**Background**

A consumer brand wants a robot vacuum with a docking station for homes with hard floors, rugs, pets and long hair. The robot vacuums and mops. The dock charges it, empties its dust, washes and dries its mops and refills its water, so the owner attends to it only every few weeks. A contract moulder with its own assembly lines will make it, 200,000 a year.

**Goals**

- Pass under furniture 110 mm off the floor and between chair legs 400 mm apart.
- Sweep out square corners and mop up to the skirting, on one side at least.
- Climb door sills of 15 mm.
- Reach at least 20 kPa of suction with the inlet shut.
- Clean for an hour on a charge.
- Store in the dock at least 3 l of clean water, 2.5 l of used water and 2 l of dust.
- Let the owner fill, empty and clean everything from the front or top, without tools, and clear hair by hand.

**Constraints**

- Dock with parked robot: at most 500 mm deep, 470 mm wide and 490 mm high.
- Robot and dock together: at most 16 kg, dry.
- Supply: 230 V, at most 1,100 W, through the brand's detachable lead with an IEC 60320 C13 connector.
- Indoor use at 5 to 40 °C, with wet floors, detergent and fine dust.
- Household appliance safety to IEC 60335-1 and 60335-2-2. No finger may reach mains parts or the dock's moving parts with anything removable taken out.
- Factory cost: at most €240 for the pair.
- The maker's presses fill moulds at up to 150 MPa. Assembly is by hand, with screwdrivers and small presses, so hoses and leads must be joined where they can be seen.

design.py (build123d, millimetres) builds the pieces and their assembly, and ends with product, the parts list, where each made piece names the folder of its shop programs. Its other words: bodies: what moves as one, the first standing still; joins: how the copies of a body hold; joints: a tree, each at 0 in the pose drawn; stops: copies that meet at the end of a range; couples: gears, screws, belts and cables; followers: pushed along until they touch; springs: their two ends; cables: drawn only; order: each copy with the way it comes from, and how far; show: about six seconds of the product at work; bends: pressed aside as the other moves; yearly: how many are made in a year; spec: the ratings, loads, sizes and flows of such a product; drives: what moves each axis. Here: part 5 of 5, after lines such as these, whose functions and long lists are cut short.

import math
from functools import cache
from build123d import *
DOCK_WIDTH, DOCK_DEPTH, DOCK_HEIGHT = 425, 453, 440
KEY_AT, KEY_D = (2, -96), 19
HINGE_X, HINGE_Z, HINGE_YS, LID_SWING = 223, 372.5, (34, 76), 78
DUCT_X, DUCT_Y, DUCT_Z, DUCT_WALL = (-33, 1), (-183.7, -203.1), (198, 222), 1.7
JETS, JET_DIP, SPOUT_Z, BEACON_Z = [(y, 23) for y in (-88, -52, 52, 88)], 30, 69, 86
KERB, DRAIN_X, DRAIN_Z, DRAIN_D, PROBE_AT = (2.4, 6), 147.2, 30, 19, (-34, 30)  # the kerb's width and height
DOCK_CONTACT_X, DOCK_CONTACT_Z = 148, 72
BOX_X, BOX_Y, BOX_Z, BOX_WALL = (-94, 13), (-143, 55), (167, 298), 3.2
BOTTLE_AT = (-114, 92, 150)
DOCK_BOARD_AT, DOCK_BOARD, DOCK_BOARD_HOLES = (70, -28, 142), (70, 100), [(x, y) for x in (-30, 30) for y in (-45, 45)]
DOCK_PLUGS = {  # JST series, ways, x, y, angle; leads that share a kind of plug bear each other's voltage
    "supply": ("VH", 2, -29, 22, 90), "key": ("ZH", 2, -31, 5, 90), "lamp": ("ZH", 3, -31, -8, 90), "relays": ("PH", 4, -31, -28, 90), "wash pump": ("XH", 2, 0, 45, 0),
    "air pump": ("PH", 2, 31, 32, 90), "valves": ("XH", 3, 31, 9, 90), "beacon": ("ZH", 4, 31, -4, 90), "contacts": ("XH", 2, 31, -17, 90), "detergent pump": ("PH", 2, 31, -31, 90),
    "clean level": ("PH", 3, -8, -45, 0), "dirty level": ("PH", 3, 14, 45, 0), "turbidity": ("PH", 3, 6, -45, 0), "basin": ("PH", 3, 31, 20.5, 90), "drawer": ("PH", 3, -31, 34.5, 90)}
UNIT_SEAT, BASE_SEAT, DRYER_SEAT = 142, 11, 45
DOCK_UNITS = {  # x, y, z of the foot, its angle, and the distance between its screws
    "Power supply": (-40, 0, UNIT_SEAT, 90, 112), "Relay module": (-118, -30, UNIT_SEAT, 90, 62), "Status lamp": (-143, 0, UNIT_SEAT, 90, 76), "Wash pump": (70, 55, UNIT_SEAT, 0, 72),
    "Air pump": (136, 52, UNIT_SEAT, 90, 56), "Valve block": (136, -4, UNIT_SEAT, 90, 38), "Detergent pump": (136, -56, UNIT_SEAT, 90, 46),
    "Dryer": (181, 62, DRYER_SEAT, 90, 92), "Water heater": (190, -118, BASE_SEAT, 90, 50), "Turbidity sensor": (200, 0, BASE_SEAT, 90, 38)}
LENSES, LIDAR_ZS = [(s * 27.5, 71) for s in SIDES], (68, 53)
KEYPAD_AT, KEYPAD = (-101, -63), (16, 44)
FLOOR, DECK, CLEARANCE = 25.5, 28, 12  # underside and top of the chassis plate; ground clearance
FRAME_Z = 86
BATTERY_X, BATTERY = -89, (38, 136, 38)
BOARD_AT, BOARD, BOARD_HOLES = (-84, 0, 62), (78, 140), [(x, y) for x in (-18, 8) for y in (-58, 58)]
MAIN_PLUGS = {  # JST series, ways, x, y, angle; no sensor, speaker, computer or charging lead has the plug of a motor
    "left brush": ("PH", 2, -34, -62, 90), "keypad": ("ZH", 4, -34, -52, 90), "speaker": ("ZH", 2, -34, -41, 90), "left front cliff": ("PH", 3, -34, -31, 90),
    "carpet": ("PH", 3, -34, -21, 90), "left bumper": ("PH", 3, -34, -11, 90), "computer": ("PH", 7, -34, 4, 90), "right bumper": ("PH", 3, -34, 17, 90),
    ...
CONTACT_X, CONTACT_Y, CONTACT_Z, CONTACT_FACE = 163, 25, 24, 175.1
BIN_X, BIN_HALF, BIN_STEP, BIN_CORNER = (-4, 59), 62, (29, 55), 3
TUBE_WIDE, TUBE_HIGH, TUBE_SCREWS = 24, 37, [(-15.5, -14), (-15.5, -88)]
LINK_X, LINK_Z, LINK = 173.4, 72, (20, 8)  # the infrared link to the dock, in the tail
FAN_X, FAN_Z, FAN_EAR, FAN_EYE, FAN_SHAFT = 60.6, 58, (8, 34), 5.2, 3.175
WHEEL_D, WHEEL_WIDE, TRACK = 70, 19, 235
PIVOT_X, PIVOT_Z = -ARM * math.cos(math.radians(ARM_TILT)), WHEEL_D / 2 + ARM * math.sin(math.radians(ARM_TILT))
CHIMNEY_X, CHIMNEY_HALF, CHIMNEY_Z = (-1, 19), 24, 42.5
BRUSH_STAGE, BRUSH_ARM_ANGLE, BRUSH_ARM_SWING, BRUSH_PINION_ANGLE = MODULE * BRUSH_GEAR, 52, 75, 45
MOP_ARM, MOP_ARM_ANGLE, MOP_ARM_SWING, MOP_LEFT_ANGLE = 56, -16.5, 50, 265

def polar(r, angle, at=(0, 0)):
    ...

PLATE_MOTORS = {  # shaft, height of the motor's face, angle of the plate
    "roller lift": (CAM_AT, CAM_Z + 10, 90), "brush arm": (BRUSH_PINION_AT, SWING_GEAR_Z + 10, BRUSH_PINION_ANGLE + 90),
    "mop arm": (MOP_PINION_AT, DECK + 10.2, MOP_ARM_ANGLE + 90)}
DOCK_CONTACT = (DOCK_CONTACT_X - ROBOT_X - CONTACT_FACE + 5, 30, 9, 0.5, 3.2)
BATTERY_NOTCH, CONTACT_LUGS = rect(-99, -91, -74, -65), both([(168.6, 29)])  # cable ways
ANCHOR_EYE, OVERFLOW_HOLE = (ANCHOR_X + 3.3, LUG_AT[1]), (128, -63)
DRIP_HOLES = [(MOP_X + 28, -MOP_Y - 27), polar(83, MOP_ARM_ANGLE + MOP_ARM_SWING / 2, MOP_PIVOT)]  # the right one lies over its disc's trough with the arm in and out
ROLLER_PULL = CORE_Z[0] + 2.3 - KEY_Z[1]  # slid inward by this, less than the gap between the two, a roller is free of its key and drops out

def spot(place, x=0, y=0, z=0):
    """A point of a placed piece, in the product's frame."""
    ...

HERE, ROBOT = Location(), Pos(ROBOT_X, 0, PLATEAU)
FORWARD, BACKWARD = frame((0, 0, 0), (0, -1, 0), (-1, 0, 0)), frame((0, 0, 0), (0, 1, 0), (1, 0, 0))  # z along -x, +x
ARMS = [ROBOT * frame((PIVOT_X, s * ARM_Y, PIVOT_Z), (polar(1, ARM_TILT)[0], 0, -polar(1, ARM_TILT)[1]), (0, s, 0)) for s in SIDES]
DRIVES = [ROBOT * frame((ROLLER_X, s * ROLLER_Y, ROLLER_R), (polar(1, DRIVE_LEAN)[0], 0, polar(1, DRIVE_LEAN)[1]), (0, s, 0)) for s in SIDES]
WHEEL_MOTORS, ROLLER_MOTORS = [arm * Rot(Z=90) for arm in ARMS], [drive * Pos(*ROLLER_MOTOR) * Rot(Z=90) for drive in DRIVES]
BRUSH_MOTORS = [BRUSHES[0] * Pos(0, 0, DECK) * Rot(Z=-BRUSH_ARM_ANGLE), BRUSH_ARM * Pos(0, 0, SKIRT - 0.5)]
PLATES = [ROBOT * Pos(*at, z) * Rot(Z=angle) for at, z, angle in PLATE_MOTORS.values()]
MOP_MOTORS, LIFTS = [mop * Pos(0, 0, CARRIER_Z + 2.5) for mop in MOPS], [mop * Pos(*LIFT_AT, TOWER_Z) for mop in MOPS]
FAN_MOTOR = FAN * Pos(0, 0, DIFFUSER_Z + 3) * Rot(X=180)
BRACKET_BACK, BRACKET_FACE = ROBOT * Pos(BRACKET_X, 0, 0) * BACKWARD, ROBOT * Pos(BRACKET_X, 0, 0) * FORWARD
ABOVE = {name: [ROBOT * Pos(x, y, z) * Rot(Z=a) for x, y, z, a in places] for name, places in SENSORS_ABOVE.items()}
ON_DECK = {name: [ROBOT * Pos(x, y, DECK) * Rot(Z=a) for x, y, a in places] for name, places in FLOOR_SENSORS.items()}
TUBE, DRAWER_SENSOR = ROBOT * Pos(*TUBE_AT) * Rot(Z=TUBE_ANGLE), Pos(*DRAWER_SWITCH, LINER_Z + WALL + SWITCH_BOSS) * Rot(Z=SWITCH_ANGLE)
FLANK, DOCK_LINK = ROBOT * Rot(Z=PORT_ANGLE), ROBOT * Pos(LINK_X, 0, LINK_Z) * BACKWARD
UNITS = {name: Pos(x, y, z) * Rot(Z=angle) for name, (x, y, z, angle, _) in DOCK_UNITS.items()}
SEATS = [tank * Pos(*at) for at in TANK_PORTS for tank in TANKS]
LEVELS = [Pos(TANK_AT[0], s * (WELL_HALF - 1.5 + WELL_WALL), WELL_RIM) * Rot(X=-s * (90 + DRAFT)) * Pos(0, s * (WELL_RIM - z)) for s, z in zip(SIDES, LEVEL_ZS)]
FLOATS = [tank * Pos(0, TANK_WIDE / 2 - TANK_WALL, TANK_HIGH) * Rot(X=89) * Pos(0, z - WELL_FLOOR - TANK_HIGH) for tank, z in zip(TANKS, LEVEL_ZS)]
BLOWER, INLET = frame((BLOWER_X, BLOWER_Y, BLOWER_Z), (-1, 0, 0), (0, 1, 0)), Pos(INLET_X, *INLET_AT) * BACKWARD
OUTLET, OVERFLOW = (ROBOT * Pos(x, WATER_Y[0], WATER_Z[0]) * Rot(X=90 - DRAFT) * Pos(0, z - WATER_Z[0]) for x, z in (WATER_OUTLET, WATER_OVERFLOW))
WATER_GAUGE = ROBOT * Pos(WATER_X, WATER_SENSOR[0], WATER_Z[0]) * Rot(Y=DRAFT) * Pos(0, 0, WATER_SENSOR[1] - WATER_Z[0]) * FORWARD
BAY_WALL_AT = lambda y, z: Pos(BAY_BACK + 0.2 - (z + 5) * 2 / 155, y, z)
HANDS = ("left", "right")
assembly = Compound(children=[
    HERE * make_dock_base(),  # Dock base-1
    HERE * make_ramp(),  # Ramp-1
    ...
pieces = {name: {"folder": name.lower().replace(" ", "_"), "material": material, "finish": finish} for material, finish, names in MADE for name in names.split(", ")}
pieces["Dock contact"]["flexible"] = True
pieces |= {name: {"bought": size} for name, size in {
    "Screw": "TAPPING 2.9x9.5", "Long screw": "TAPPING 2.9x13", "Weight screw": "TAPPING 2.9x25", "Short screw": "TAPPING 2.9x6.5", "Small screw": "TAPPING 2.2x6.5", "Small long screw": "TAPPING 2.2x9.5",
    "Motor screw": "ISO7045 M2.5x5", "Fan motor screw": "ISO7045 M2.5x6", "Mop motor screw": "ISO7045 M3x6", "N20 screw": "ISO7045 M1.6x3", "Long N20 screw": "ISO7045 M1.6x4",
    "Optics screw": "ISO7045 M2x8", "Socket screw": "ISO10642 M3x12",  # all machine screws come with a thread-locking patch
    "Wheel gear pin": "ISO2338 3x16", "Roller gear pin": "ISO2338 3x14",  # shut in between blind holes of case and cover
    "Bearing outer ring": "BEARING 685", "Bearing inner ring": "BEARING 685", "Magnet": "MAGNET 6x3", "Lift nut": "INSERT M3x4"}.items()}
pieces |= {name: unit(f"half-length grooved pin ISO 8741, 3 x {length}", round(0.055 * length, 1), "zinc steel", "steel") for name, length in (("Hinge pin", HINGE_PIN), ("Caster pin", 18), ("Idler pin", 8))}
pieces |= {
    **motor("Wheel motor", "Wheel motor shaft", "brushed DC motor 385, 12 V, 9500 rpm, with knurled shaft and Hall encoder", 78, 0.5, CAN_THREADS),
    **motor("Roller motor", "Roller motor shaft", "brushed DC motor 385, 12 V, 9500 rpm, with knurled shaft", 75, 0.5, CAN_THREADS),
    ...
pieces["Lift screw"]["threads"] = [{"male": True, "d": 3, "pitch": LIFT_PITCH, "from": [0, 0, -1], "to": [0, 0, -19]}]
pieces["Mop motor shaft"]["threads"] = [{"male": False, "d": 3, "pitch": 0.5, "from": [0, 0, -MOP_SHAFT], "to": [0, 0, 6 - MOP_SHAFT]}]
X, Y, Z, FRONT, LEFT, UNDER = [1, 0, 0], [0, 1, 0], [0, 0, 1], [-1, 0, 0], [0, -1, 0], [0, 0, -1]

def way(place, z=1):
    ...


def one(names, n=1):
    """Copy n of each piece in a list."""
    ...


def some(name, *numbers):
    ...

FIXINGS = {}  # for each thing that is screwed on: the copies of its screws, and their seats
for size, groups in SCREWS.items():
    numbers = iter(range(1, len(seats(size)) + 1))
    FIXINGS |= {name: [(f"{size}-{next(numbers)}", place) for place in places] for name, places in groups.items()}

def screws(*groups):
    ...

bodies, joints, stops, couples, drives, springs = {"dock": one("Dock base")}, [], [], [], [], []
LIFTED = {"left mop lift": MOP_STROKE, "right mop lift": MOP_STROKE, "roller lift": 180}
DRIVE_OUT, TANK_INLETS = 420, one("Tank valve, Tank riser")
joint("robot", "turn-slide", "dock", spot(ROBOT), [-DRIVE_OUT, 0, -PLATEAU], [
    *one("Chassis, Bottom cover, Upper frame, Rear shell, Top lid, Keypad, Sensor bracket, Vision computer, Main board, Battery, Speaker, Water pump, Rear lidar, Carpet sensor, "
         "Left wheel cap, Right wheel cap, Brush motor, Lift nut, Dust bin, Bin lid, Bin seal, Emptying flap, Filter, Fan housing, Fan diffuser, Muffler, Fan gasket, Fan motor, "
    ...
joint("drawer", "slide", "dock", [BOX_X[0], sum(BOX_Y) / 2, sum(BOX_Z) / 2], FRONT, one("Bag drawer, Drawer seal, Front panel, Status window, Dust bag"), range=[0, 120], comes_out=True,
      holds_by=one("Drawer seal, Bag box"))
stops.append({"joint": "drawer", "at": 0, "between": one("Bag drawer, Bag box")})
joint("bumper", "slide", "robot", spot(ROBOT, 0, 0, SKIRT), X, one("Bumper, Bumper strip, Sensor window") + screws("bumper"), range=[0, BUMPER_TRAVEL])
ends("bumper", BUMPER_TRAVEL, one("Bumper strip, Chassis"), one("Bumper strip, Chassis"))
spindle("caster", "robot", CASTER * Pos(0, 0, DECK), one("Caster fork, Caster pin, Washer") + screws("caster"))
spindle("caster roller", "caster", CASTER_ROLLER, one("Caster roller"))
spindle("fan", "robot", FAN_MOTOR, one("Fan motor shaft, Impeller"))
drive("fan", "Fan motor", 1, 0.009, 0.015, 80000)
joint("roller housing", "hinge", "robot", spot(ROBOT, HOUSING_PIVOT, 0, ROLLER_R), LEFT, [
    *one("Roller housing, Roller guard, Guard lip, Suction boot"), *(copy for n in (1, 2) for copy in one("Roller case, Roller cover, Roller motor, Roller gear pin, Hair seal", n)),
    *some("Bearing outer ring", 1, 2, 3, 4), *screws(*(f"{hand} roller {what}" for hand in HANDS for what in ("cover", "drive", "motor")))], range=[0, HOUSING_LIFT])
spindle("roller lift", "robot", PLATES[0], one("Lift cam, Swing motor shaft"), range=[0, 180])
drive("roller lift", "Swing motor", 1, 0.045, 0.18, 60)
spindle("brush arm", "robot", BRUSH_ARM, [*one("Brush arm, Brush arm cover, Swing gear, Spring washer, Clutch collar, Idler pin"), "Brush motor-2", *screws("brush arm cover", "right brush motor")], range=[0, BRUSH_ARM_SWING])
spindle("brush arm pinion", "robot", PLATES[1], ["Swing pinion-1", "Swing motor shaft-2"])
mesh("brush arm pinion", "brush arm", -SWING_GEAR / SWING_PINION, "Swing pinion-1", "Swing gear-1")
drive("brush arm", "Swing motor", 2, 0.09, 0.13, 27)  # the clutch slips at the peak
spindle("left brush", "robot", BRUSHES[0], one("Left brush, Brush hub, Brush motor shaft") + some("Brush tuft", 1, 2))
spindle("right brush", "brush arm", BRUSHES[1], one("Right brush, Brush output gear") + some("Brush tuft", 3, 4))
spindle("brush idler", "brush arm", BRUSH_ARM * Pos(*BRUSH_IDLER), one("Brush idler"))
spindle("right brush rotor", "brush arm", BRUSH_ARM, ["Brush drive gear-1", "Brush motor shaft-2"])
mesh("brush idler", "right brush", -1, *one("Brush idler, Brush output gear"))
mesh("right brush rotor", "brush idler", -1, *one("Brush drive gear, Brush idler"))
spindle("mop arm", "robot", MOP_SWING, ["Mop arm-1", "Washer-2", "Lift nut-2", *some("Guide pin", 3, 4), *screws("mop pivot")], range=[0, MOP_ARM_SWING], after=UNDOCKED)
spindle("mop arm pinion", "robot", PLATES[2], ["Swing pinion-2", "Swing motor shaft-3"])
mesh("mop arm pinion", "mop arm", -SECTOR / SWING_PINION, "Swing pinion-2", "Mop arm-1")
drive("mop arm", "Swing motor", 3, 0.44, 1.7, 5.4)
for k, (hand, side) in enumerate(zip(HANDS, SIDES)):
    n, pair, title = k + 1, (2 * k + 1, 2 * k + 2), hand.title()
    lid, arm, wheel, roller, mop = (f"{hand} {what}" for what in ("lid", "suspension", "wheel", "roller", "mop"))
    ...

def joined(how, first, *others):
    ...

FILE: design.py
joins = [  # fittings that carry water are sealed in with adhesive
    *joined("rests", "Dock base-1", "Wash plate-1"), *joined("weld", "Dust duct-1", "Duct cover-1"),
    *joined("glue", "Inner frame-1", *some("Jet", 1, 2, 3, 4), *one("Drain, Basin probe, Refill spout, Beacon")), *joined("rests", "Inner frame-1", "Detergent cartridge-1"),
    *joined("press", "Dock shell-1", *some("Hinge pin", 1, 2, 3, 4)), *joined("glue", "Dock shell-1", "Dock key-1"), *joined("snap", "Rear cover-1", "Mains inlet-1"),
    *joined("press", "Mains inlet-1", "Inlet boot-1"), *joined("glue", "Dust duct-1", "Port seal-1"), *joined("glue", "Bag box-1", "Duct seal-1"), *joined("glue", "Bag drawer-1", "Drawer seal-1"),
    *joined("press", "Motor cover-1", "Motor foam-1"), *joined("weld", "Front panel-1", *one("Bag drawer, Status window")), *joined("rests", "Bag drawer-1", "Dust bag-1"), *joined("glue", "Tank well-1", *some("Valve seat", 1, 2, 3), "Drain seat-1"),
    *joined("glue", "Tank well-1", *some("Level sensor", 1, 2)), *joined("glue", "Bumper-1", "Sensor window-1"), *joined("glue", "Upper frame-1", *one("Keypad, Board pane")), *joined("press", "Caster fork-1", "Caster pin-1"),
    *joined("glue", "Upper frame-1", *some("Magnet", 3, 4, 5)), *joined("glue", "Top lid-1", *some("Magnet", 6, 7, 8)), *([f"Magnet-{n}", f"Magnet-{n + 3}", "magnet"] for n in (3, 4, 5)),
    *joined("snap", "Roller housing-1", "Roller guard-1"), *joined("glue", "Roller guard-1", "Guard lip-1"), *joined("glue", "Rear shell-1", "Dock link-1"),
    *joined("overmould", "Left brush-1", *some("Brush tuft", 1, 2)), *joined("overmould", "Right brush-1", *some("Brush tuft", 3, 4)), *joined("snap", "Brush hub-1", "Left brush-1"), *joined("snap", "Brush output gear-1", "Right brush-1"), *joined("glue", "Emptying tube-1", *some("Tube seal", 1, 2)),
    *joined("press", "Roller housing-1", "Suction boot-1"), *joined("press", "Swing motor shaft-1", "Lift cam-1"), *joined("press", "Brush motor shaft-1", "Brush hub-1"),
    *joined("weld", "Brush arm-1", "Clutch collar-1"), *joined("press", "Brush arm-1", "Idler pin-1"), *joined("press", "Brush motor shaft-2", "Brush drive gear-1"),
    *joined("press", "Chassis-1", "Lift nut-1", *some("Guide pin", 1, 2)), *joined("press", "Mop arm-1", "Lift nut-2", *some("Guide pin", 3, 4)),  # the nuts are melted in
    *joined("snap", "Upper frame-1", "Dust bin-1"), *joined("glue", "Dust bin-1", "Emptying flap-1"), *joined("press", "Dust bin-1", "Bin seal-1"), *joined("glue", "Bin lid-1", "Bin seal-1"),
    *joined("weld", "Fan housing-1", "Fan diffuser-1"), *joined("press", "Fan housing-1", "Muffler-1"), *joined("glue", "Fan housing-1", "Fan gasket-1"), *joined("press", "Fan motor shaft-1", "Impeller-1"),
    *joined("weld", "Water tank-1", "Water tank floor-1"), *joined("glue", "Water tank-1", *one("Refill valve, Tank outlet, Tank vent, Overflow valve, Water sensor"))]
for n in (1, 2):
    pair = (2 * n - 1, 2 * n)
    joins += [
        *joined("weld", f"Tank-{n}", f"Tank cap-{n}"), *joined("press", f"Tank cap-{n}", f"Bung seal-{n}"), *joined("glue", f"Tank bung-{n}", f"Bung seal-{n}"),
        *joined("glue", f"Tank-{n}", TANK_INLETS[n - 1], *one("Tank standpipe, Tank float", n)), *joined("press", f"Wheel case-{n}", f"Wheel bush-{n}", *some("Wheel gear pin", *pair)),
        *joined("press", f"Wheel motor shaft-{n}", f"Motor pinion-{n}"), *joined("press", f"Wheel axle-{n}", *one("Wheel gear, Wheel hub", n)), *joined("overmould", f"Wheel hub-{n}", f"Tyre-{n}"),
        *joined("press", f"Roller case-{n}", f"Roller gear pin-{n}", *some("Bearing outer ring", *pair)), *joined("press", f"Roller motor shaft-{n}", f"Motor pinion-{n + 2}"),
        *joined("press", f"Roller axle-{n}", *one("Roller gear, Roller key", n), *some("Bearing inner ring", *pair)),
        *joined("glue", f"Roller core-{n}", f"Magnet-{n + 8}"), [f"Magnet-{n + 8}", f"Roller axle-{n}", "magnet"],
        *joined("overmould", f"Roller core-{n}", f"Roller sleeve-{n}"), *joined("glue", f"Roller case-{n}", f"Hair seal-{n}"),
        *joined("press", f"Swing motor shaft-{n + 1}", f"Swing pinion-{n}"), *joined("press", f"Mop socket-{n}", f"Mop motor shaft-{n}"),
        *joined("glue", f"Mop disc-{n}", f"Magnet-{n}"), [*one("Magnet, Socket screw", n), "magnet"], *joined("glue", f"Mop disc-{n}", f"Mop pad-{n}")]

# ---------------------------------------------------------------- product: order of assembly


def put(members, source=Z, travel=90):
    return [{"put": members if isinstance(members, list) else one(members), "from": source, "travel": travel}]


def fasten(*groups):
    return [step for group in groups for step in put(screws(group), way(FIXINGS[group][0][1]), 20)]


def group(name, steps, source=Z, travel=120):
    """Built aside, then put in as one."""
    return [{"group": name, "steps": steps}] + put(["@" + name], source, travel)


def bearing(n):
    return one("Bearing outer ring, Bearing inner ring", n)


def wheel_module(k):
    n, hand, out, inward = k + 1, HANDS[k], way(ARMS[k]), way(ARMS[k], -1)
    steps = put([f"Wheel case-{n}"]) + put([f"Wheel bush-{n}"], inward) + put(one("Wheel motor, Wheel motor shaft", n), inward) + fasten(f"{hand} wheel motor")
    for members in ([f"Motor pinion-{n}"], some("Wheel gear pin", 2 * n - 1, 2 * n), [f"Cluster gear-{2 * n - 1}"], [f"Cluster gear-{2 * n}"], [f"Wheel axle-{n}"], [f"Wheel gear-{n}"]):
        steps += put(members, out, 50)
    steps += group(f"{hand} wheel", put([f"Wheel hub-{n}"]) + [{"put": [f"Tyre-{n}"], "in_place": "poured"}], inward, 60) + put(f"{hand.title()} wheel cover", out) + fasten(f"{hand} wheel cover")
    return group(f"{hand} wheel module", steps, UNDER) + put(f"{hand.title()} wheel cap", UNDER) + fasten(f"{hand} wheel cap")


def roller_drive(k):
    """The first bearing is pressed onto the axle by its inner ring, and into the case by its outer; the second by both rings at once, with the axle's head and the case on the anvil."""
    n, hand, out, inward = k + 1, HANDS[k], way(DRIVES[k]), way(DRIVES[k], -1)
    axle = put([f"Roller axle-{n}"]) + put(bearing(2 * n - 1), inward, 30)
    steps = put([f"Roller case-{n}"]) + group(f"{hand} roller axle", axle, out, 50) + put(bearing(2 * n), inward) + put(one("Roller motor, Roller motor shaft", n), inward) + fasten(f"{hand} roller motor")
    for copy in (*one("Roller gear, Roller gear pin", n), f"Motor pinion-{n + 2}", f"Cluster gear-{n + 4}"):
        steps += put([copy], out, 50)
    steps += put([f"Hair seal-{n}"], inward) + put([f"Roller key-{n}"], inward, 30) + put([f"Roller cover-{n}"], out) + fasten(f"{hand} roller cover")
    return group(f"{hand} roller drive", steps, out) + fasten(f"{hand} roller drive")


def hand_roller(k):
    """As the owner fits it: up into the hood, then outward onto its key."""
    n, name = k + 1, f"{HANDS[k]} brush roller"
    steps = put([f"Roller core-{n}"]) + [{"put": [f"Roller sleeve-{n}"], "in_place": "poured"}] + put([f"Magnet-{n + 8}"], way(DRIVES[k]), 30)
    return [{"group": name, "steps": steps}, {"put": ["@" + name], "path": [way(DRIVES[k], -ROLLER_PULL), [0, 0, -60]]}]


def tufted_brush(k):
    hand = HANDS[k]
    return group(f"{hand} side brush", put(some("Brush tuft", 2 * k + 1, 2 * k + 2)) + [{"put": one(f"{hand.title()} brush"), "in_place": "poured"}], UNDER)


def dock_tank(k):
    n = k + 1
    steps = put([f"Tank-{n}"]) + put([TANK_INLETS[k], f"Tank standpipe-{n}"], travel=200) + [{"put": [f"Tank float-{n}"], "path": [way(FLOATS[k], 10), [0, 0, 200]]}] + put([f"Tank cap-{n}"])
    return group(f"tank {n}", steps + group(f"bung {n}", put([f"Tank bung-{n}"]) + put([f"Bung seal-{n}"], UNDER)), travel=250)


def plate_motor(n, output):
    name = list(PLATE_MOTORS)[n - 1]
    steps = put([f"Motor plate-{n}"]) + put(one("Swing motor, Swing motor shaft", n)) + fasten(name + " motor") + put([output], UNDER, 30)
    return group(name + " drive", steps) + fasten(name)


def mop_module(k):
    n, hand = k + 1, HANDS[k]
    steps = put([f"Mop carrier-{n}"]) + put(one("Mop motor, Mop motor shaft", n)) + put(one("Lift motor, Lift screw", n)) + fasten(f"{hand} mop motor", f"{hand} lift motor")
    steps += put([f"Mop socket-{n}"], UNDER) + fasten(f"{hand} mop socket")
    return put([f"Lift nut-{n}"]) + group(f"{hand} mop drive", steps) + put(some("Guide pin", 2 * n - 1, 2 * n))


robot_order = [
    *put("Chassis"), *put(some("Cliff sensor", 1, 2, 3, 4) + one("Carpet sensor")), *fasten("floor sensors"),
    *group("caster", put("Caster fork") + put("Caster roller", UNDER) + put("Caster pin", Y, 30), UNDER), *put("Washer"), *fasten("caster"),
    *wheel_module(0), *wheel_module(1), *put(some("Wheel spring", 1, 2)),
    *put("Brush motor, Brush motor shaft"), *fasten("left brush motor"), *put("Brush hub", UNDER),
    *group("brush arm", [*put("Brush arm"), *put(one("Brush motor, Brush motor shaft", 2)), *fasten("right brush motor"), *put("Idler pin, Brush drive gear, Brush output gear", UNDER),
                         *put("Brush idler", UNDER), *put("Brush arm cover", UNDER), *fasten("brush arm cover")], UNDER), *put("Swing gear"),
    *put("Spring washer"), *put("Clutch collar"), *plate_motor(2, "Swing pinion-1"),
    *put("Mop arm"), *put(["Washer-2"], UNDER), *fasten("mop pivot"), *plate_motor(3, "Swing pinion-2"), *mop_module(0), *mop_module(1),
    *group("roller module", [*put("Roller housing"), *roller_drive(0), *roller_drive(1), *put("Suction boot")], UNDER), *plate_motor(1, "Lift cam-1"),
    *put(some("Optical switch", 1, 2, 3, 4, 5) + one("Speaker, Water pump, Rear lidar") + some("Bumper spring", 1, 2)), *fasten("sensors above"),
    *group("sensor head", [*put("Sensor bracket"), *put(some("Camera", 1, 2) + some("Lidar", 1, 2), FRONT), *fasten("optics"), *put("Vision computer", X), *fasten("computer")]),
    *fasten("sensor bracket"), *put("Counterweight"), *fasten("counterweight"), *put("Main board"), *fasten("main board"),
    *group("fan", [*put("Fan housing"), *group("fan rotor", [*put("Fan diffuser"), *put("Fan motor, Fan motor shaft", X), *fasten("fan motor"), *put("Impeller", FRONT)], X),
                   *put("Muffler", X), *put("Fan gasket", FRONT), *put(some("Fan mount", 1, 2), travel=20)]), *fasten("fan"),
    *group("water tank", put("Water tank") + put("Water tank floor", UNDER) + put("Refill valve", X) + put("Tank outlet, Overflow valve", LEFT) + put("Tank vent") + put("Water sensor", FRONT)),
    *fasten("water tank"), *group("emptying tube", put("Emptying tube") + put(["Tube seal-1"], Y) + put(["Tube seal-2"], LEFT)), *fasten("emptying tube"),
    *group("upper frame", put("Upper frame") + put(some("Magnet", 3, 4, 5) + one("Keypad, Board pane"))), *fasten("upper frame"),

    *group("rear shell", put("Rear shell") + put("Dock link", X), X, 200), *put(some("Robot contact", 1, 2), UNDER), *fasten("rear shell", "robot contacts"),
    *group("bumper", put("Bumper") + put("Sensor window", FRONT), FRONT, 200), *put("Bumper strip", UNDER), *fasten("bumper"),
    *put("Battery", UNDER), *put("Bottom cover", UNDER), *fasten("bottom cover"),
    *tufted_brush(0), *tufted_brush(1), *hand_roller(0), *hand_roller(1), *group("roller guard", put("Roller guard") + put("Guard lip", X), UNDER),
    *(step for n in (1, 2) for step in group(f"mop {n}", put([f"Mop disc-{n}"]) + put([f"Magnet-{n}"]) + put([f"Mop pad-{n}"], UNDER), UNDER)),
    *group("dust bin", [*put("Dust bin"), *put("Emptying flap", LEFT), *put("Filter"), *group("bin lid", put("Bin lid") + put("Bin seal", UNDER))]),
    *group("top lid", put("Top lid") + put(some("Magnet", 6, 7, 8), UNDER))]

order = [  # all hoses and leads are joined in the open, before the shell goes over them; the key's plug is drawn up through the key's hole
    *put("Dock base"), *put("Ramp", UNDER), *fasten("ramp"), *put("Wash plate"),
    *group("inner frame", [*put("Inner frame"), *put(some("Jet", 1, 2, 3, 4) + one("Drain, Basin probe, Refill spout, Beacon"), FRONT, 60),
                           *put(some("Dock contact", 1, 2), FRONT, 60), *fasten("dock contacts")], travel=200), *fasten("inner frame"),
    *put("Dryer, Water heater, Turbidity sensor", travel=150), *fasten("Dryer", "Water heater", "Turbidity sensor"),
    *put(", ".join(["Dock board", *(name for name, at in DOCK_UNITS.items() if at[2] == UNIT_SEAT)])), *fasten("dock board", *(name for name, at in DOCK_UNITS.items() if at[2] == UNIT_SEAT)),
    *group("drawer liner", put("Drawer liner") + put(["Optical switch-6"]) + fasten("drawer switch")),
    *group("bag box", put("Bag box") + put("Duct seal", LEFT) + put("Motor damper", Y) + put("Emptying motor", Y) +
           group("muffler", put("Motor cover") + put("Motor foam", LEFT), Y) + fasten("emptying motor"), travel=220), *fasten("bag box", "drawer liner"), *put("Detergent cartridge", travel=200),
    *group("dust duct", put("Dust duct") + put("Duct cover", LEFT), LEFT), *fasten("dust duct"), *put("Port seal", Y, 30),
    *group("tank well", put("Tank well") + put(some("Valve seat", 1, 2, 3) + one("Drain seat"), UNDER) + put(["Level sensor-1"], LEFT) + put(["Level sensor-2"], Y), travel=250), *fasten("tank well"),
    *put("Dock shell", travel=450), *fasten("shell"), *put("Dock key"),
    *group("rear cover", put("Rear cover") + put("Mains inlet", X) + put("Inlet boot", FRONT), X), *fasten("rear cover"), *dock_tank(0), *dock_tank(1),
    *put("Left lid"), *put("Right lid"), *put(some("Hinge pin", 1, 4), Y, 20), *put(some("Hinge pin", 2, 3), LEFT, 20),
    *group("drawer", put("Front panel") + put("Status window", X) + group("bag drawer", put("Bag drawer") + put("Drawer seal", FRONT), X) + put("Dust bag", travel=150), FRONT, 160),
    {"group": "robot", "steps": robot_order}, {"put": ["@robot"], "path": [[-5, 0, 0], [0, 0, 2], [-2, 0, 1], [-450, 0, 0]]}]  # it backs in with its mops over the kerb

# ---------------------------------------------------------------- product: cables and hoses
# Robot. Pack 14.4 V on the main board's supply plane, 10 A at most (VH plug): the controller throttles the fan to that. A step-down from the contacts charges it at 3 A to 16.8 V.
#   The logic runs from pack or dock, whichever is higher, behind a latch: off, the robot draws 0.2 mA, and the power key or the dock wakes it, even with a flat pack.
#   5 V 3 A (step-down): vision computer, which feeds the cameras and front lidars by flat cables; speaker amplifier. 3.3 V 0.5 A: controller, encoders, sensors, keypad, dock link.
#   One H-bridge for each brushed motor, with its current limit: rollers 2.9 A and wheels 1.5 A (XH plugs, 3 A); mops 1.5 A and the seven N20 motors 0.5 A (PH plugs, 2 A).
#   Those of rollers, brushes, mops and mop lifts report their current: a jam stops the motor, and a lift finds its ends by it. An optical switch homes the roller lift.
#   Wheel and swing encoders share their motor's cable. The fan has its own driver (6.3 A on cores of 0.75 mm2, VH plug, PWM and tacho); a MOSFET switches the pump. No brakes: the bridges short the windings.
#   Either key, and each cliff, bumper and wheel-drop sensor, has its own input and stops all drives. The tank's sensor ends a refill through the dock link; if that fails, the overflow opens.
# Dock. Mains 230 V from the inlet's T6.3 A fuse to the relay module, which feeds the supply and switches one of emptying motor, water heater and dryer at a time.
#   Three-core cables earth motor and heater; no metal on mains can be touched, and the emptying motor runs only with the drawer shut.
#   20 V 3.25 A to the dock board: MOSFETs for three pumps, two valves, three relay coils and the contacts; 5 V for beacon and lamp; 3.3 V for the sensors.
#   The contacts go live when a probe current finds the robot on them. The key, a full basin or dirty tank, or an empty clean tank stops a wash.
# Each lead from a board bears the name of its plug. Plugs, hose clips and the tees in the valve block's outlets aren't drawn


def port(place, x, y, z, out=Z, on=None):
    """Where a lead leaves a piece: the body, the point and the way out."""
    return on, spot(place, x, y, z), [round(v, 3) for v in (place * Pos(*out)).position - place.position]


def lead(place, d, finish, start, via, end):
    body = "robot" if place is ROBOT else "dock"
    points = [Vector(p) for p in (start[1], *(spot(place, *p) for p in via), end[1])]
    turns = [((b - a).normalized() + (c - b).normalized()).normalized() for a, b, c in zip(points, points[1:], points[2:])]
    middle = [[body, [round(v, 2) for v in at], [round(v, 3) for v in turn]] for at, turn in zip(points[1:], turns)]
    return {"d": d, "finish": finish, "through": [[start[0] or body, *start[1:]], *middle, [end[0] or body, end[1], [-v for v in end[2]]]]}


def wires(place, board, plug, d, via, end, shift):
    """The wires of a plug, side by side on one way. Plugs of four ways and more take sheathed pairs, but a VH plug's supply has a core for each pole; a plug that feeds two things is shared."""
    series, ways, x, y, angle = plug
    middle = lead(place, d, CORES[0], port(place * Pos(*board) * Pos(x, y), 0, shift, 1.6), via, end)["through"]
    count, side, sides = min(ways, 3) if series == "VH" else ways // 2 if shift or ways > 3 else ways, Vector(polar(1, angle)), []
    thick = d if count == 1 else max(0.8, round(0.55 * d, 1))
    for _, _, heading in middle:
        side = (side - Vector(heading) * side.dot(Vector(heading))).normalized()
        sides.append(side * thick)
    return [{"d": thick, "finish": CORES[k], "through": [[body, [round(v, 2) for v in Vector(at) + side * (k - (count - 1) / 2)], heading] for (body, at, heading), side in zip(middle, sides)]}
            for k in range(count)]


def robot_lead(plug, d, via, end, shift=0):
    return wires(ROBOT, BOARD_AT, MAIN_PLUGS[plug], d, via, end, shift)


def dock_lead(plug, d, via, end, shift=0):
    return wires(HERE, DOCK_BOARD_AT, DOCK_PLUGS[plug], d, via, end, shift)


CORES, MAINS, FLEX, HOSE = ("red plastic", "black plastic", "yellow plastic"), "grey rubber", "#c98a2b plastic", "clear"
PUMP, NOZZLES = ABOVE["Water pump"][0], [BAY_WALL_AT(*at) * BACKWARD for at in JETS]
cables = [
    *robot_lead("battery", 3.2, [(-91, -70, 80), (-97, -94, 79), (-98, -97, 58)], port(ROBOT, BATTERY_X - 6, -BATTERY[1] / 2, 46, LEFT)),
    *robot_lead("keypad", 1.6, [(-117, -53, 72), (-103, -62, 83)], port(ROBOT, *KEYPAD_AT, FRAME_Z + 4.4, UNDER)),
    *robot_lead("left wheel", 2.6, [(-60, -61, 78), (-61, -79, 79), (-62, -87, 69)], port(ROBOT, PIVOT_X, -88.4, PIVOT_Z + 12, on="left suspension")),
    *robot_lead("left roller", 2.2, [(-48, -28, 77), (-36, -20, 83), (-19, -18, 71)], port(ROLLER_MOTORS[0], -9, 0, -40.8, UNDER, "roller housing")),
    *robot_lead("right wheel", 2.6, [(-60, 59, 75), (-61, 70, 82), (-62, 85, 74)], port(ROBOT, PIVOT_X, 88.4, PIVOT_Z + 12, on="right suspension")),
    *robot_lead("right roller", 2.2, [(-48, 24, 74), (-38, 24, 79), (-18, 30, 61)], port(ROLLER_MOTORS[1], 9, 0, -40.8, UNDER, "roller housing")),
    *robot_lead("fan", 3.2, [(-6, 63, 71), (49, 68, 74), (71, 58, 76), (94, 43, 74), (108, 29, 58)], port(FAN_MOTOR, 9, 0, -28, X)),
    *robot_lead("roller lift", 2, [(-51, -14, 77), (-57, 11, 85), (-43, 21, 81)], port(PLATES[0], 6, 0, 26.5, X)),
    *robot_lead("brush arm", 2, [(-119, 55, 79), (-119, 81, 72)], port(PLATES[1], 0, 5, 26.5, Y)),
    *robot_lead("mop arm", 1.8, [(-5, 68, 74), (16, 72, 71), (69, 73, 77), (145, 62, 72)], port(PLATES[2], 0, -5, 26.5, LEFT)),
    *robot_lead("left brush", 1.4, [(-118, -63, 74), (-115, -73, 83), (-103, -103, 75), (-100, -110, 64)], port(BRUSH_MOTORS[0], 4, 0, 27)),
    *robot_lead("right brush", 1.4, [(-119, 37, 72), (-128, 51, 82), (-129, 69, 76), (-125, 79, 61)], port(BRUSH_MOTORS[1], 4, 0, 27, on="brush arm")),
    *robot_lead("left mop", 1.8, [(-46, -47, 75), (-6, -80, 82)], port(MOP_MOTORS[0], 64.5, 8, 14, on="left mop lift"), -2),
    *robot_lead("left mop", 1.4, [(11, -88, 74), (88, -88, 80)], port(LIFTS[0], 0, 4, 25.5, Y, "left mop lift"), 2),
    *robot_lead("right mop", 1.8, [(-32, 47, 79), (13, 73, 68), (33, 78, 61)], port(MOP_MOTORS[1], 64.5, 8, 14, on="right mop lift"), -2),
    *robot_lead("right mop", 1.4, [(-47, 39, 78), (-20, 58, 82), (7, 79, 71), (20, 88, 69), (46, 101, 71)], port(LIFTS[1], 4, 0, 25.5, X, "right mop lift"), 2),
    *robot_lead("computer", 2.4, [(-121, 8, 77), (-131, 24, 72)], port(BRACKET_BACK, 26, 68, 8.6)),
    *robot_lead("left front cliff", 1.4, [(-127, -28, 71), (-138, -23, 49), (-143, -23, 37)], port(ON_DECK["Cliff sensor"][0], 7, -5, 6, LEFT)),
    *robot_lead("right front cliff", 1.4, [(-127, 26, 71), (-137, 23, 51), (-143, 22, 38)], port(ON_DECK["Cliff sensor"][1], 7, 5, 6, Y)),
    *robot_lead("left side cliff", 1.4, [(-54, -88, 75), (-41, -117, 67), (-31, -147, 60)], port(ON_DECK["Cliff sensor"][2], 8, 0, 10)),
    *robot_lead("right side cliff", 1.4, [(-31, 146, 60), (-29, 151, 55)], port(ON_DECK["Cliff sensor"][3], 8, 0, 10)),
    *robot_lead("carpet", 1.4, [(-126, -66, 63)], port(ON_DECK["Carpet sensor"][0], 8, 0, 10)),
    *robot_lead("left bumper", 1.4, [(-124, 3, 73), (-135, 14, 47)], port(ABOVE["Optical switch"][0], 7.5, -4, 4, LEFT)),
    *robot_lead("right bumper", 1.4, [(-127, 25, 72), (-137, 23, 49), (-150, 10, 38)], port(ABOVE["Optical switch"][1], 7.5, 4, 4, Y)),
    *robot_lead("left drop", 1.4, [(-105, -67, 72), (-91, -83, 81), (-66, -113, 81), (-40, -139, 78), (-18, -151, 62)], port(ABOVE["Optical switch"][2], 7.5, 0, 8)),
    *robot_lead("right drop", 1.4, [(-104, 68, 76), (-66, 113, 81), (-40, 139, 78), (-18, 151, 62)], port(ABOVE["Optical switch"][3], 7.5, 0, 8)),
    *robot_lead("lift index", 1.4, [(-45, 33, 70)], port(ABOVE["Optical switch"][4], 7.5, 4, 4, Y)),
    *robot_lead("speaker", 1.4, [(-115, -43, 78), (-90, -61, 83), (-75, -71, 75), (-65, -73, 64), (-55, -61, 51)], port(ABOVE["Speaker"][0], 6, 0, 9)),
    *robot_lead("rear lidar", 1.6, [(18, -72, 70), (127, -75, 73)], port(ABOVE["Rear lidar"][0], 10.5, 0, 16)),
    *robot_lead("dock link", 1.6, [(-33, 64, 77), (-1, 68, 70), (51, 70, 73), (96, 66, 78), (162, 41, 69), (168, 17, 71)], port(DOCK_LINK, LINK[0] / 2, 0, -4.5, X)),
    *robot_lead("water level", 1.4, [(13, 71, 67), (31, 72, 70), (55, 68, 78), (76, 57, 78)], port(WATER_GAUGE, -14, 0, 3, FRONT)),
    *robot_lead("pump", 1.4, [(24, -72, 69), (49, -68, 76)], port(PUMP, 10.5, 0, 38)),
    *robot_lead("charge", 1.6, [(-48, 6, 75), (3, -67, 67), (127, -68, 74), (158, -54, 56), (167, -33, 35)], port(ROBOT, *CONTACT_LUGS[0], CONTACT_Z), -1.25),
    *robot_lead("charge", 1.6, [(3, 68, 67), (26, 68, 70), (52, 66, 78), (80, 56, 81), (116, 50, 75), (159, 45, 50)], port(ROBOT, *CONTACT_LUGS[1], CONTACT_Z), 1.25),
    lead(ROBOT, 4, HOSE, port(OUTLET, 0, 0, 5), [(126, -71, 70), (119, -60, 79), (114, -50, 75), (105, -44, 48)], port(PUMP, 17.5, -4, 11, X)),
    lead(ROBOT, 2.5, HOSE, port(PUMP, 17.5, -4, 4, X), [(107, -46, 39), (129, -65, 41), (130, -88, 37)], port(ROBOT, *DRIP_HOLES[0], FLOOR)),
    lead(ROBOT, 2.5, HOSE, port(PUMP, 17.5, 4, 5, X), [(113, -14, 40), (109, 27, 44), (118, 42, 47), (139, 58, 49)], port(ROBOT, *DRIP_HOLES[1], FLOOR)),
    lead(ROBOT, 6, HOSE, port(OVERFLOW, 0, 0, 9), [(135, -73, 67), (126, -74, 52)], port(ROBOT, *OVERFLOW_HOLE, FLOOR)),
    lead(HERE, 18, HOSE, port(HERE, DRAIN_X + 26, 0, DRAIN_Z, X), [], port(UNITS["Turbidity sensor"], 0, 12, DRAIN_Z - BASE_SEAT, Y)),
    lead(HERE, 15, HOSE, port(UNITS["Turbidity sensor"], 0, 0, 38), [(189, 16, 136), (179, 43, 152), (154, 80, 157), (117, 88, 174)], port(SEATS[1], 0, 0, -20, UNDER)),
    lead(HERE, 6, HOSE, port(SEATS[3], 0, 0, -20, UNDER), [(152, 88, 179), (167, 76, 164), (171, 59, 158), (164, 46, 156)], port(UNITS["Air pump"], -11, -14, 14, LEFT)),
    lead(HERE, 6, HOSE, port(SEATS[0], 0, 0, -20, UNDER), [(104, -83, 171), (90, -59, 156), (58, 14, 170)], port(UNITS["Wash pump"], -15, -20, 30, LEFT)),
    lead(HERE, 6, HOSE, port(UNITS["Wash pump"], -30, 0, 30, FRONT), [(19, 42, 176), (23, 14, 182), (156, -88, 172), (185, -107, 157)], port(UNITS["Water heater"], 8, 0, 132)),
    lead(HERE, 6, HOSE, port(UNITS["Water heater"], -8, 0, 132), [(185, -124, 165), (166, -116, 187), (137, -99, 198), (95, -57, 193), (94, -22, 179)], port(UNITS["Valve block"], 0, 13, 28, Y)),
    lead(HERE, 5, HOSE, port(UNITS["Valve block"], -9, -13, 12, LEFT), [(190, -36, 36), (187, -79, 24)], port(NOZZLES[0], 0, 0, 11)),
    lead(HERE, 5, HOSE, port(UNITS["Valve block"], -3, -13, 20, LEFT), [(181, -16, 133), (182, -21, 92), (182, -24, 51), (184, -46, 29)], port(NOZZLES[1], 0, 0, 11)),
    lead(HERE, 5, HOSE, port(UNITS["Valve block"], 3, -13, 20, LEFT), [(208, -19, 122)], port(NOZZLES[2], 0, 0, 11)),
    lead(HERE, 5, HOSE, port(UNITS["Valve block"], 9, -13, 12, LEFT), [(196, 1, 127), (203, 65, 44)], port(NOZZLES[3], 0, 0, 11)),
    lead(HERE, 5, HOSE, port(UNITS["Valve block"], 0, -13, 30, LEFT), [(172, -8, 166), (195, -20, 143), (204, -21, 120), (199, -9, 85)], port(BAY_WALL_AT(0, SPOUT_Z), 12, 0, 0, X)),
    lead(HERE, 4, HOSE, port(Pos(*BOTTLE_AT), 0, 0, 92), [(-106, 96, 261), (-94, 91, 276), (-86, 104, 303), (-62, 167, 271), (-1, 146, 170), (30, 28, 184)], port(UNITS["Detergent pump"], -12, 14, 20, Y)),
    lead(HERE, 4, HOSE, port(UNITS["Detergent pump"], -8, 0, 30), [(136, -52, 196), (136, -24, 199)], port(UNITS["Valve block"], -6, 0, 36)),
    lead(HERE, 5, MAINS, port(INLET, 0, 0, -48, UNDER), [(169, -66, 76), (168, -82, 103), (164, -91, 137), (142, -93, 151), (-69, -51, 149), (-87, 10, 149), (-109, 11, 151)], port(UNITS["Relay module"], 25, 0, 10, X)),
    lead(HERE, 4, MAINS, port(UNITS["Relay module"], -25, -7, 12, FRONT), [(-89, -72, 154), (-59, -63, 154)], port(UNITS["Power supply"], -50, 12, 12, FRONT)),
    lead(HERE, 5.5, MAINS, port(UNITS["Relay module"], -25, 6, 12, FRONT), [(-114, -69, 149), (-92, -58, 139), (-87, -12, 150), (-85, 15, 155), (-70, 154, 178), (-57, 174, 204), (-44, 170, 224)], port(BLOWER, 0, 0, 86)),
    lead(HERE, 5, MAINS, port(UNITS["Relay module"], -15, -13, 10, LEFT), [(-61, -68, 150), (-27, -73, 157), (24, -84, 150), (132, -93, 163), (172, -114, 158)], port(UNITS["Water heater"], 0, 11, 132)),
    lead(HERE, 4, MAINS, port(UNITS["Relay module"], 15, -13, 10, LEFT), [(-82, 16, 143), (-68, 51, 145), (102, 92, 156)], port(UNITS["Dryer"], 25, 0, 84)),
    *dock_lead("supply", 2.6, [(37, -6, 159), (12, -8, 159)], port(UNITS["Power supply"], -15, -25, 12, LEFT)),
    *dock_lead("relays", 2.2, [(-68, -59, 151)], port(UNITS["Relay module"], -3, -13, 10, LEFT)),
    *dock_lead("wash pump", 2.2, [(72, 17, 159), (99, 21, 178), (115, 38, 173), (111, 51, 164)], port(UNITS["Wash pump"], 30, 0, 19, X)),
    *dock_lead("air pump", 1.8, [(101, 8, 167), (102, 35, 192), (112, 81, 192), (128, 92, 170)], port(UNITS["Air pump"], 22, 0, 15, X)),
    *dock_lead("detergent pump", 1.8, [(101, -58, 154), (105, -40, 171), (124, -23, 165)], port(UNITS["Detergent pump"], 17, 0, 13, X)),
    *dock_lead("valves", 2, [(102, -16, 158), (110, -1, 159)], port(UNITS["Valve block"], 8, 13, 14, Y)),
    *dock_lead("beacon", 2, [(142, -27, 157)], port(BAY_WALL_AT(0, BEACON_Z), 11.9, 0, 0, X)),
    *dock_lead("key", 1.6, [(39, -24, 157), (36, -45, 178), (24, -102, 181), (16, -134, 185), (12, -149, 193), (7, -163, 210), (-3, -175, 248), (-10, -174, 280), (-14, -167, 302), (-16, -156, 321), (-12, -121, 362), (-4, -105, 386), (1, -97, 407)], port(HERE, *KEY_AT, 421.2, UNDER)),
    *dock_lead("lamp", 1.8, [(8, -52, 160), (-33, -64, 149), (-64, -60, 146), (-110, 5, 156)], port(UNITS["Status lamp"], 20, -4, 10, LEFT)),
    *dock_lead("drawer", 1.6, [(-10, 77, 159), (-122, 143, 158)], port(DRAWER_SENSOR, 7.5, -4, 4, LEFT)),
    *dock_lead("contacts", 1.8, [(111, -42, 157), (166, -23, 131), (178, -15, 86), (160, -16, 68)], port(HERE, DOCK_CONTACT_X + 3, 4 - CONTACT_Y, DOCK_CONTACT_Z - DOCK_CONTACT[3], [0.6, 0.6, -0.5]), -1.25),
    *dock_lead("contacts", 1.8, [(166, -13, 131), (178, 3, 88), (163, 15, 67)], port(HERE, DOCK_CONTACT_X + 3, CONTACT_Y - 4, DOCK_CONTACT_Z - DOCK_CONTACT[3], [0.6, -0.6, -0.5]), 1.25),
    *dock_lead("turbidity", 1.6, [(99, -52, 151), (134, -33, 151), (162, -31, 137)], port(UNITS["Turbidity sensor"], -13, 0, 28, FRONT)),
    *dock_lead("basin", 1.6, [(131, -23, 158), (162, -32, 140), (184, -34, 60)], port(BAY_WALL_AT(*PROBE_AT), 10, 0, 0, X)),
    *dock_lead("clean level", 1.6, [(62, -81, 160), (64, -173, 206), (71, -182, 218)], port(LEVELS[0], -14, 0, 3, FRONT)),
    *dock_lead("dirty level", 1.6, [(84, 29, 167), (82, 66, 187), (73, 174, 206), (71, 189, 230)], port(LEVELS[1], -14, 0, 3, FRONT)),
    *(lead(ROBOT, 1, FLEX, port(BRACKET_BACK, y, z, 0), [], port(BRACKET_BACK, y, z, 7, UNDER)) for y, z in [*LENSES, (0, 62.5), (0, 58.5)]),
]

# ---------------------------------------------------------------- product: at work

LOWERED = dict.fromkeys(LIFTED, 0)


def driven(out, turn=0):
    """The robot so far out of its dock and turned to the left by so much, with the wheels rolling."""
    straight, steer = math.degrees(out / (WHEEL_D / 2)), turn * TRACK / WHEEL_D
    return {"robot.slide": out, "robot.turn": turn, "left wheel": straight - steer, "right wheel": straight + steer}


def cleaning(turns):
    """At their front edges the brushes sweep inward and the mops outward, the rollers back against the lip and up into the suction mouth."""
    senses = {"left brush": -1, "right brush": 1, "left mop": 1, "right mop": -1, "left roller": 2, "right roller": -2, "fan": 4}
    return {name: sense * 360 * turns for name, sense in senses.items()}


show = [
    {"move": LIFTED, "seconds": 0.3},
    {"move": driven(DRIVE_OUT), "seconds": 1.2},
    {"move": LOWERED, "seconds": 0.3},
    {"move": {**driven(DRIVE_OUT, 60), **cleaning(2), "brush arm": BRUSH_ARM_SWING, "mop arm": MOP_ARM_SWING}, "seconds": 1.3, "steady": True},
    {"move": {**driven(DRIVE_OUT), **cleaning(4), "brush arm": 0, "mop arm": 0}, "seconds": 1.3, "steady": True},
    {"move": LIFTED, "seconds": 0.3},
    {"move": driven(0), "seconds": 1.2},
    {"move": {**LOWERED, "left lid": LID_SWING, "right lid": LID_SWING}, "seconds": 0.6}]

product = {
    "name": "Robot vacuum and mop with washing dock", "yearly": 200000, "pieces": pieces, "bodies": bodies, "joins": joins, "joints": joints, "stops": stops, "couples": couples, "drives": drives,
    "followers": [{"joint": "roller housing", "between": one("Roller housing, Lift cam"), "toward": -1}],
    "bends": [one("Suction boot, Dust bin"), *([tuft, "Ramp-1"] for tuft in some("Brush tuft", 1, 2, 3, 4))],
    "springs": springs, "cables": cables, "order": order, "show": show,
    "spec": {"size": [DOCK_DEPTH, DOCK_WIDTH, DOCK_HEIGHT], "grams": 14400,  # robot 4.4 kg, dock 10 kg
             "volts": 230, "watts": 1100, "hot": {"Dryer-1": 55, "Water heater-1": 65}, "flows": [
        {"of": "air", "in": spot(ROBOT, sum(CHIMNEY_X) / 2, 0, CHIMNEY_Z - 3), "out": spot(ROBOT, BIN_STEP[0], 0, FAN_Z + 15), "bore": 12},
        {"of": "air", "in": spot(TUBE, 0, -10, DECK + TUBE_HIGH / 2), "out": [sum(DUCT_X) / 2, BOX_Y[0] + 20, sum(DUCT_Z) / 2], "bore": 15}]}}
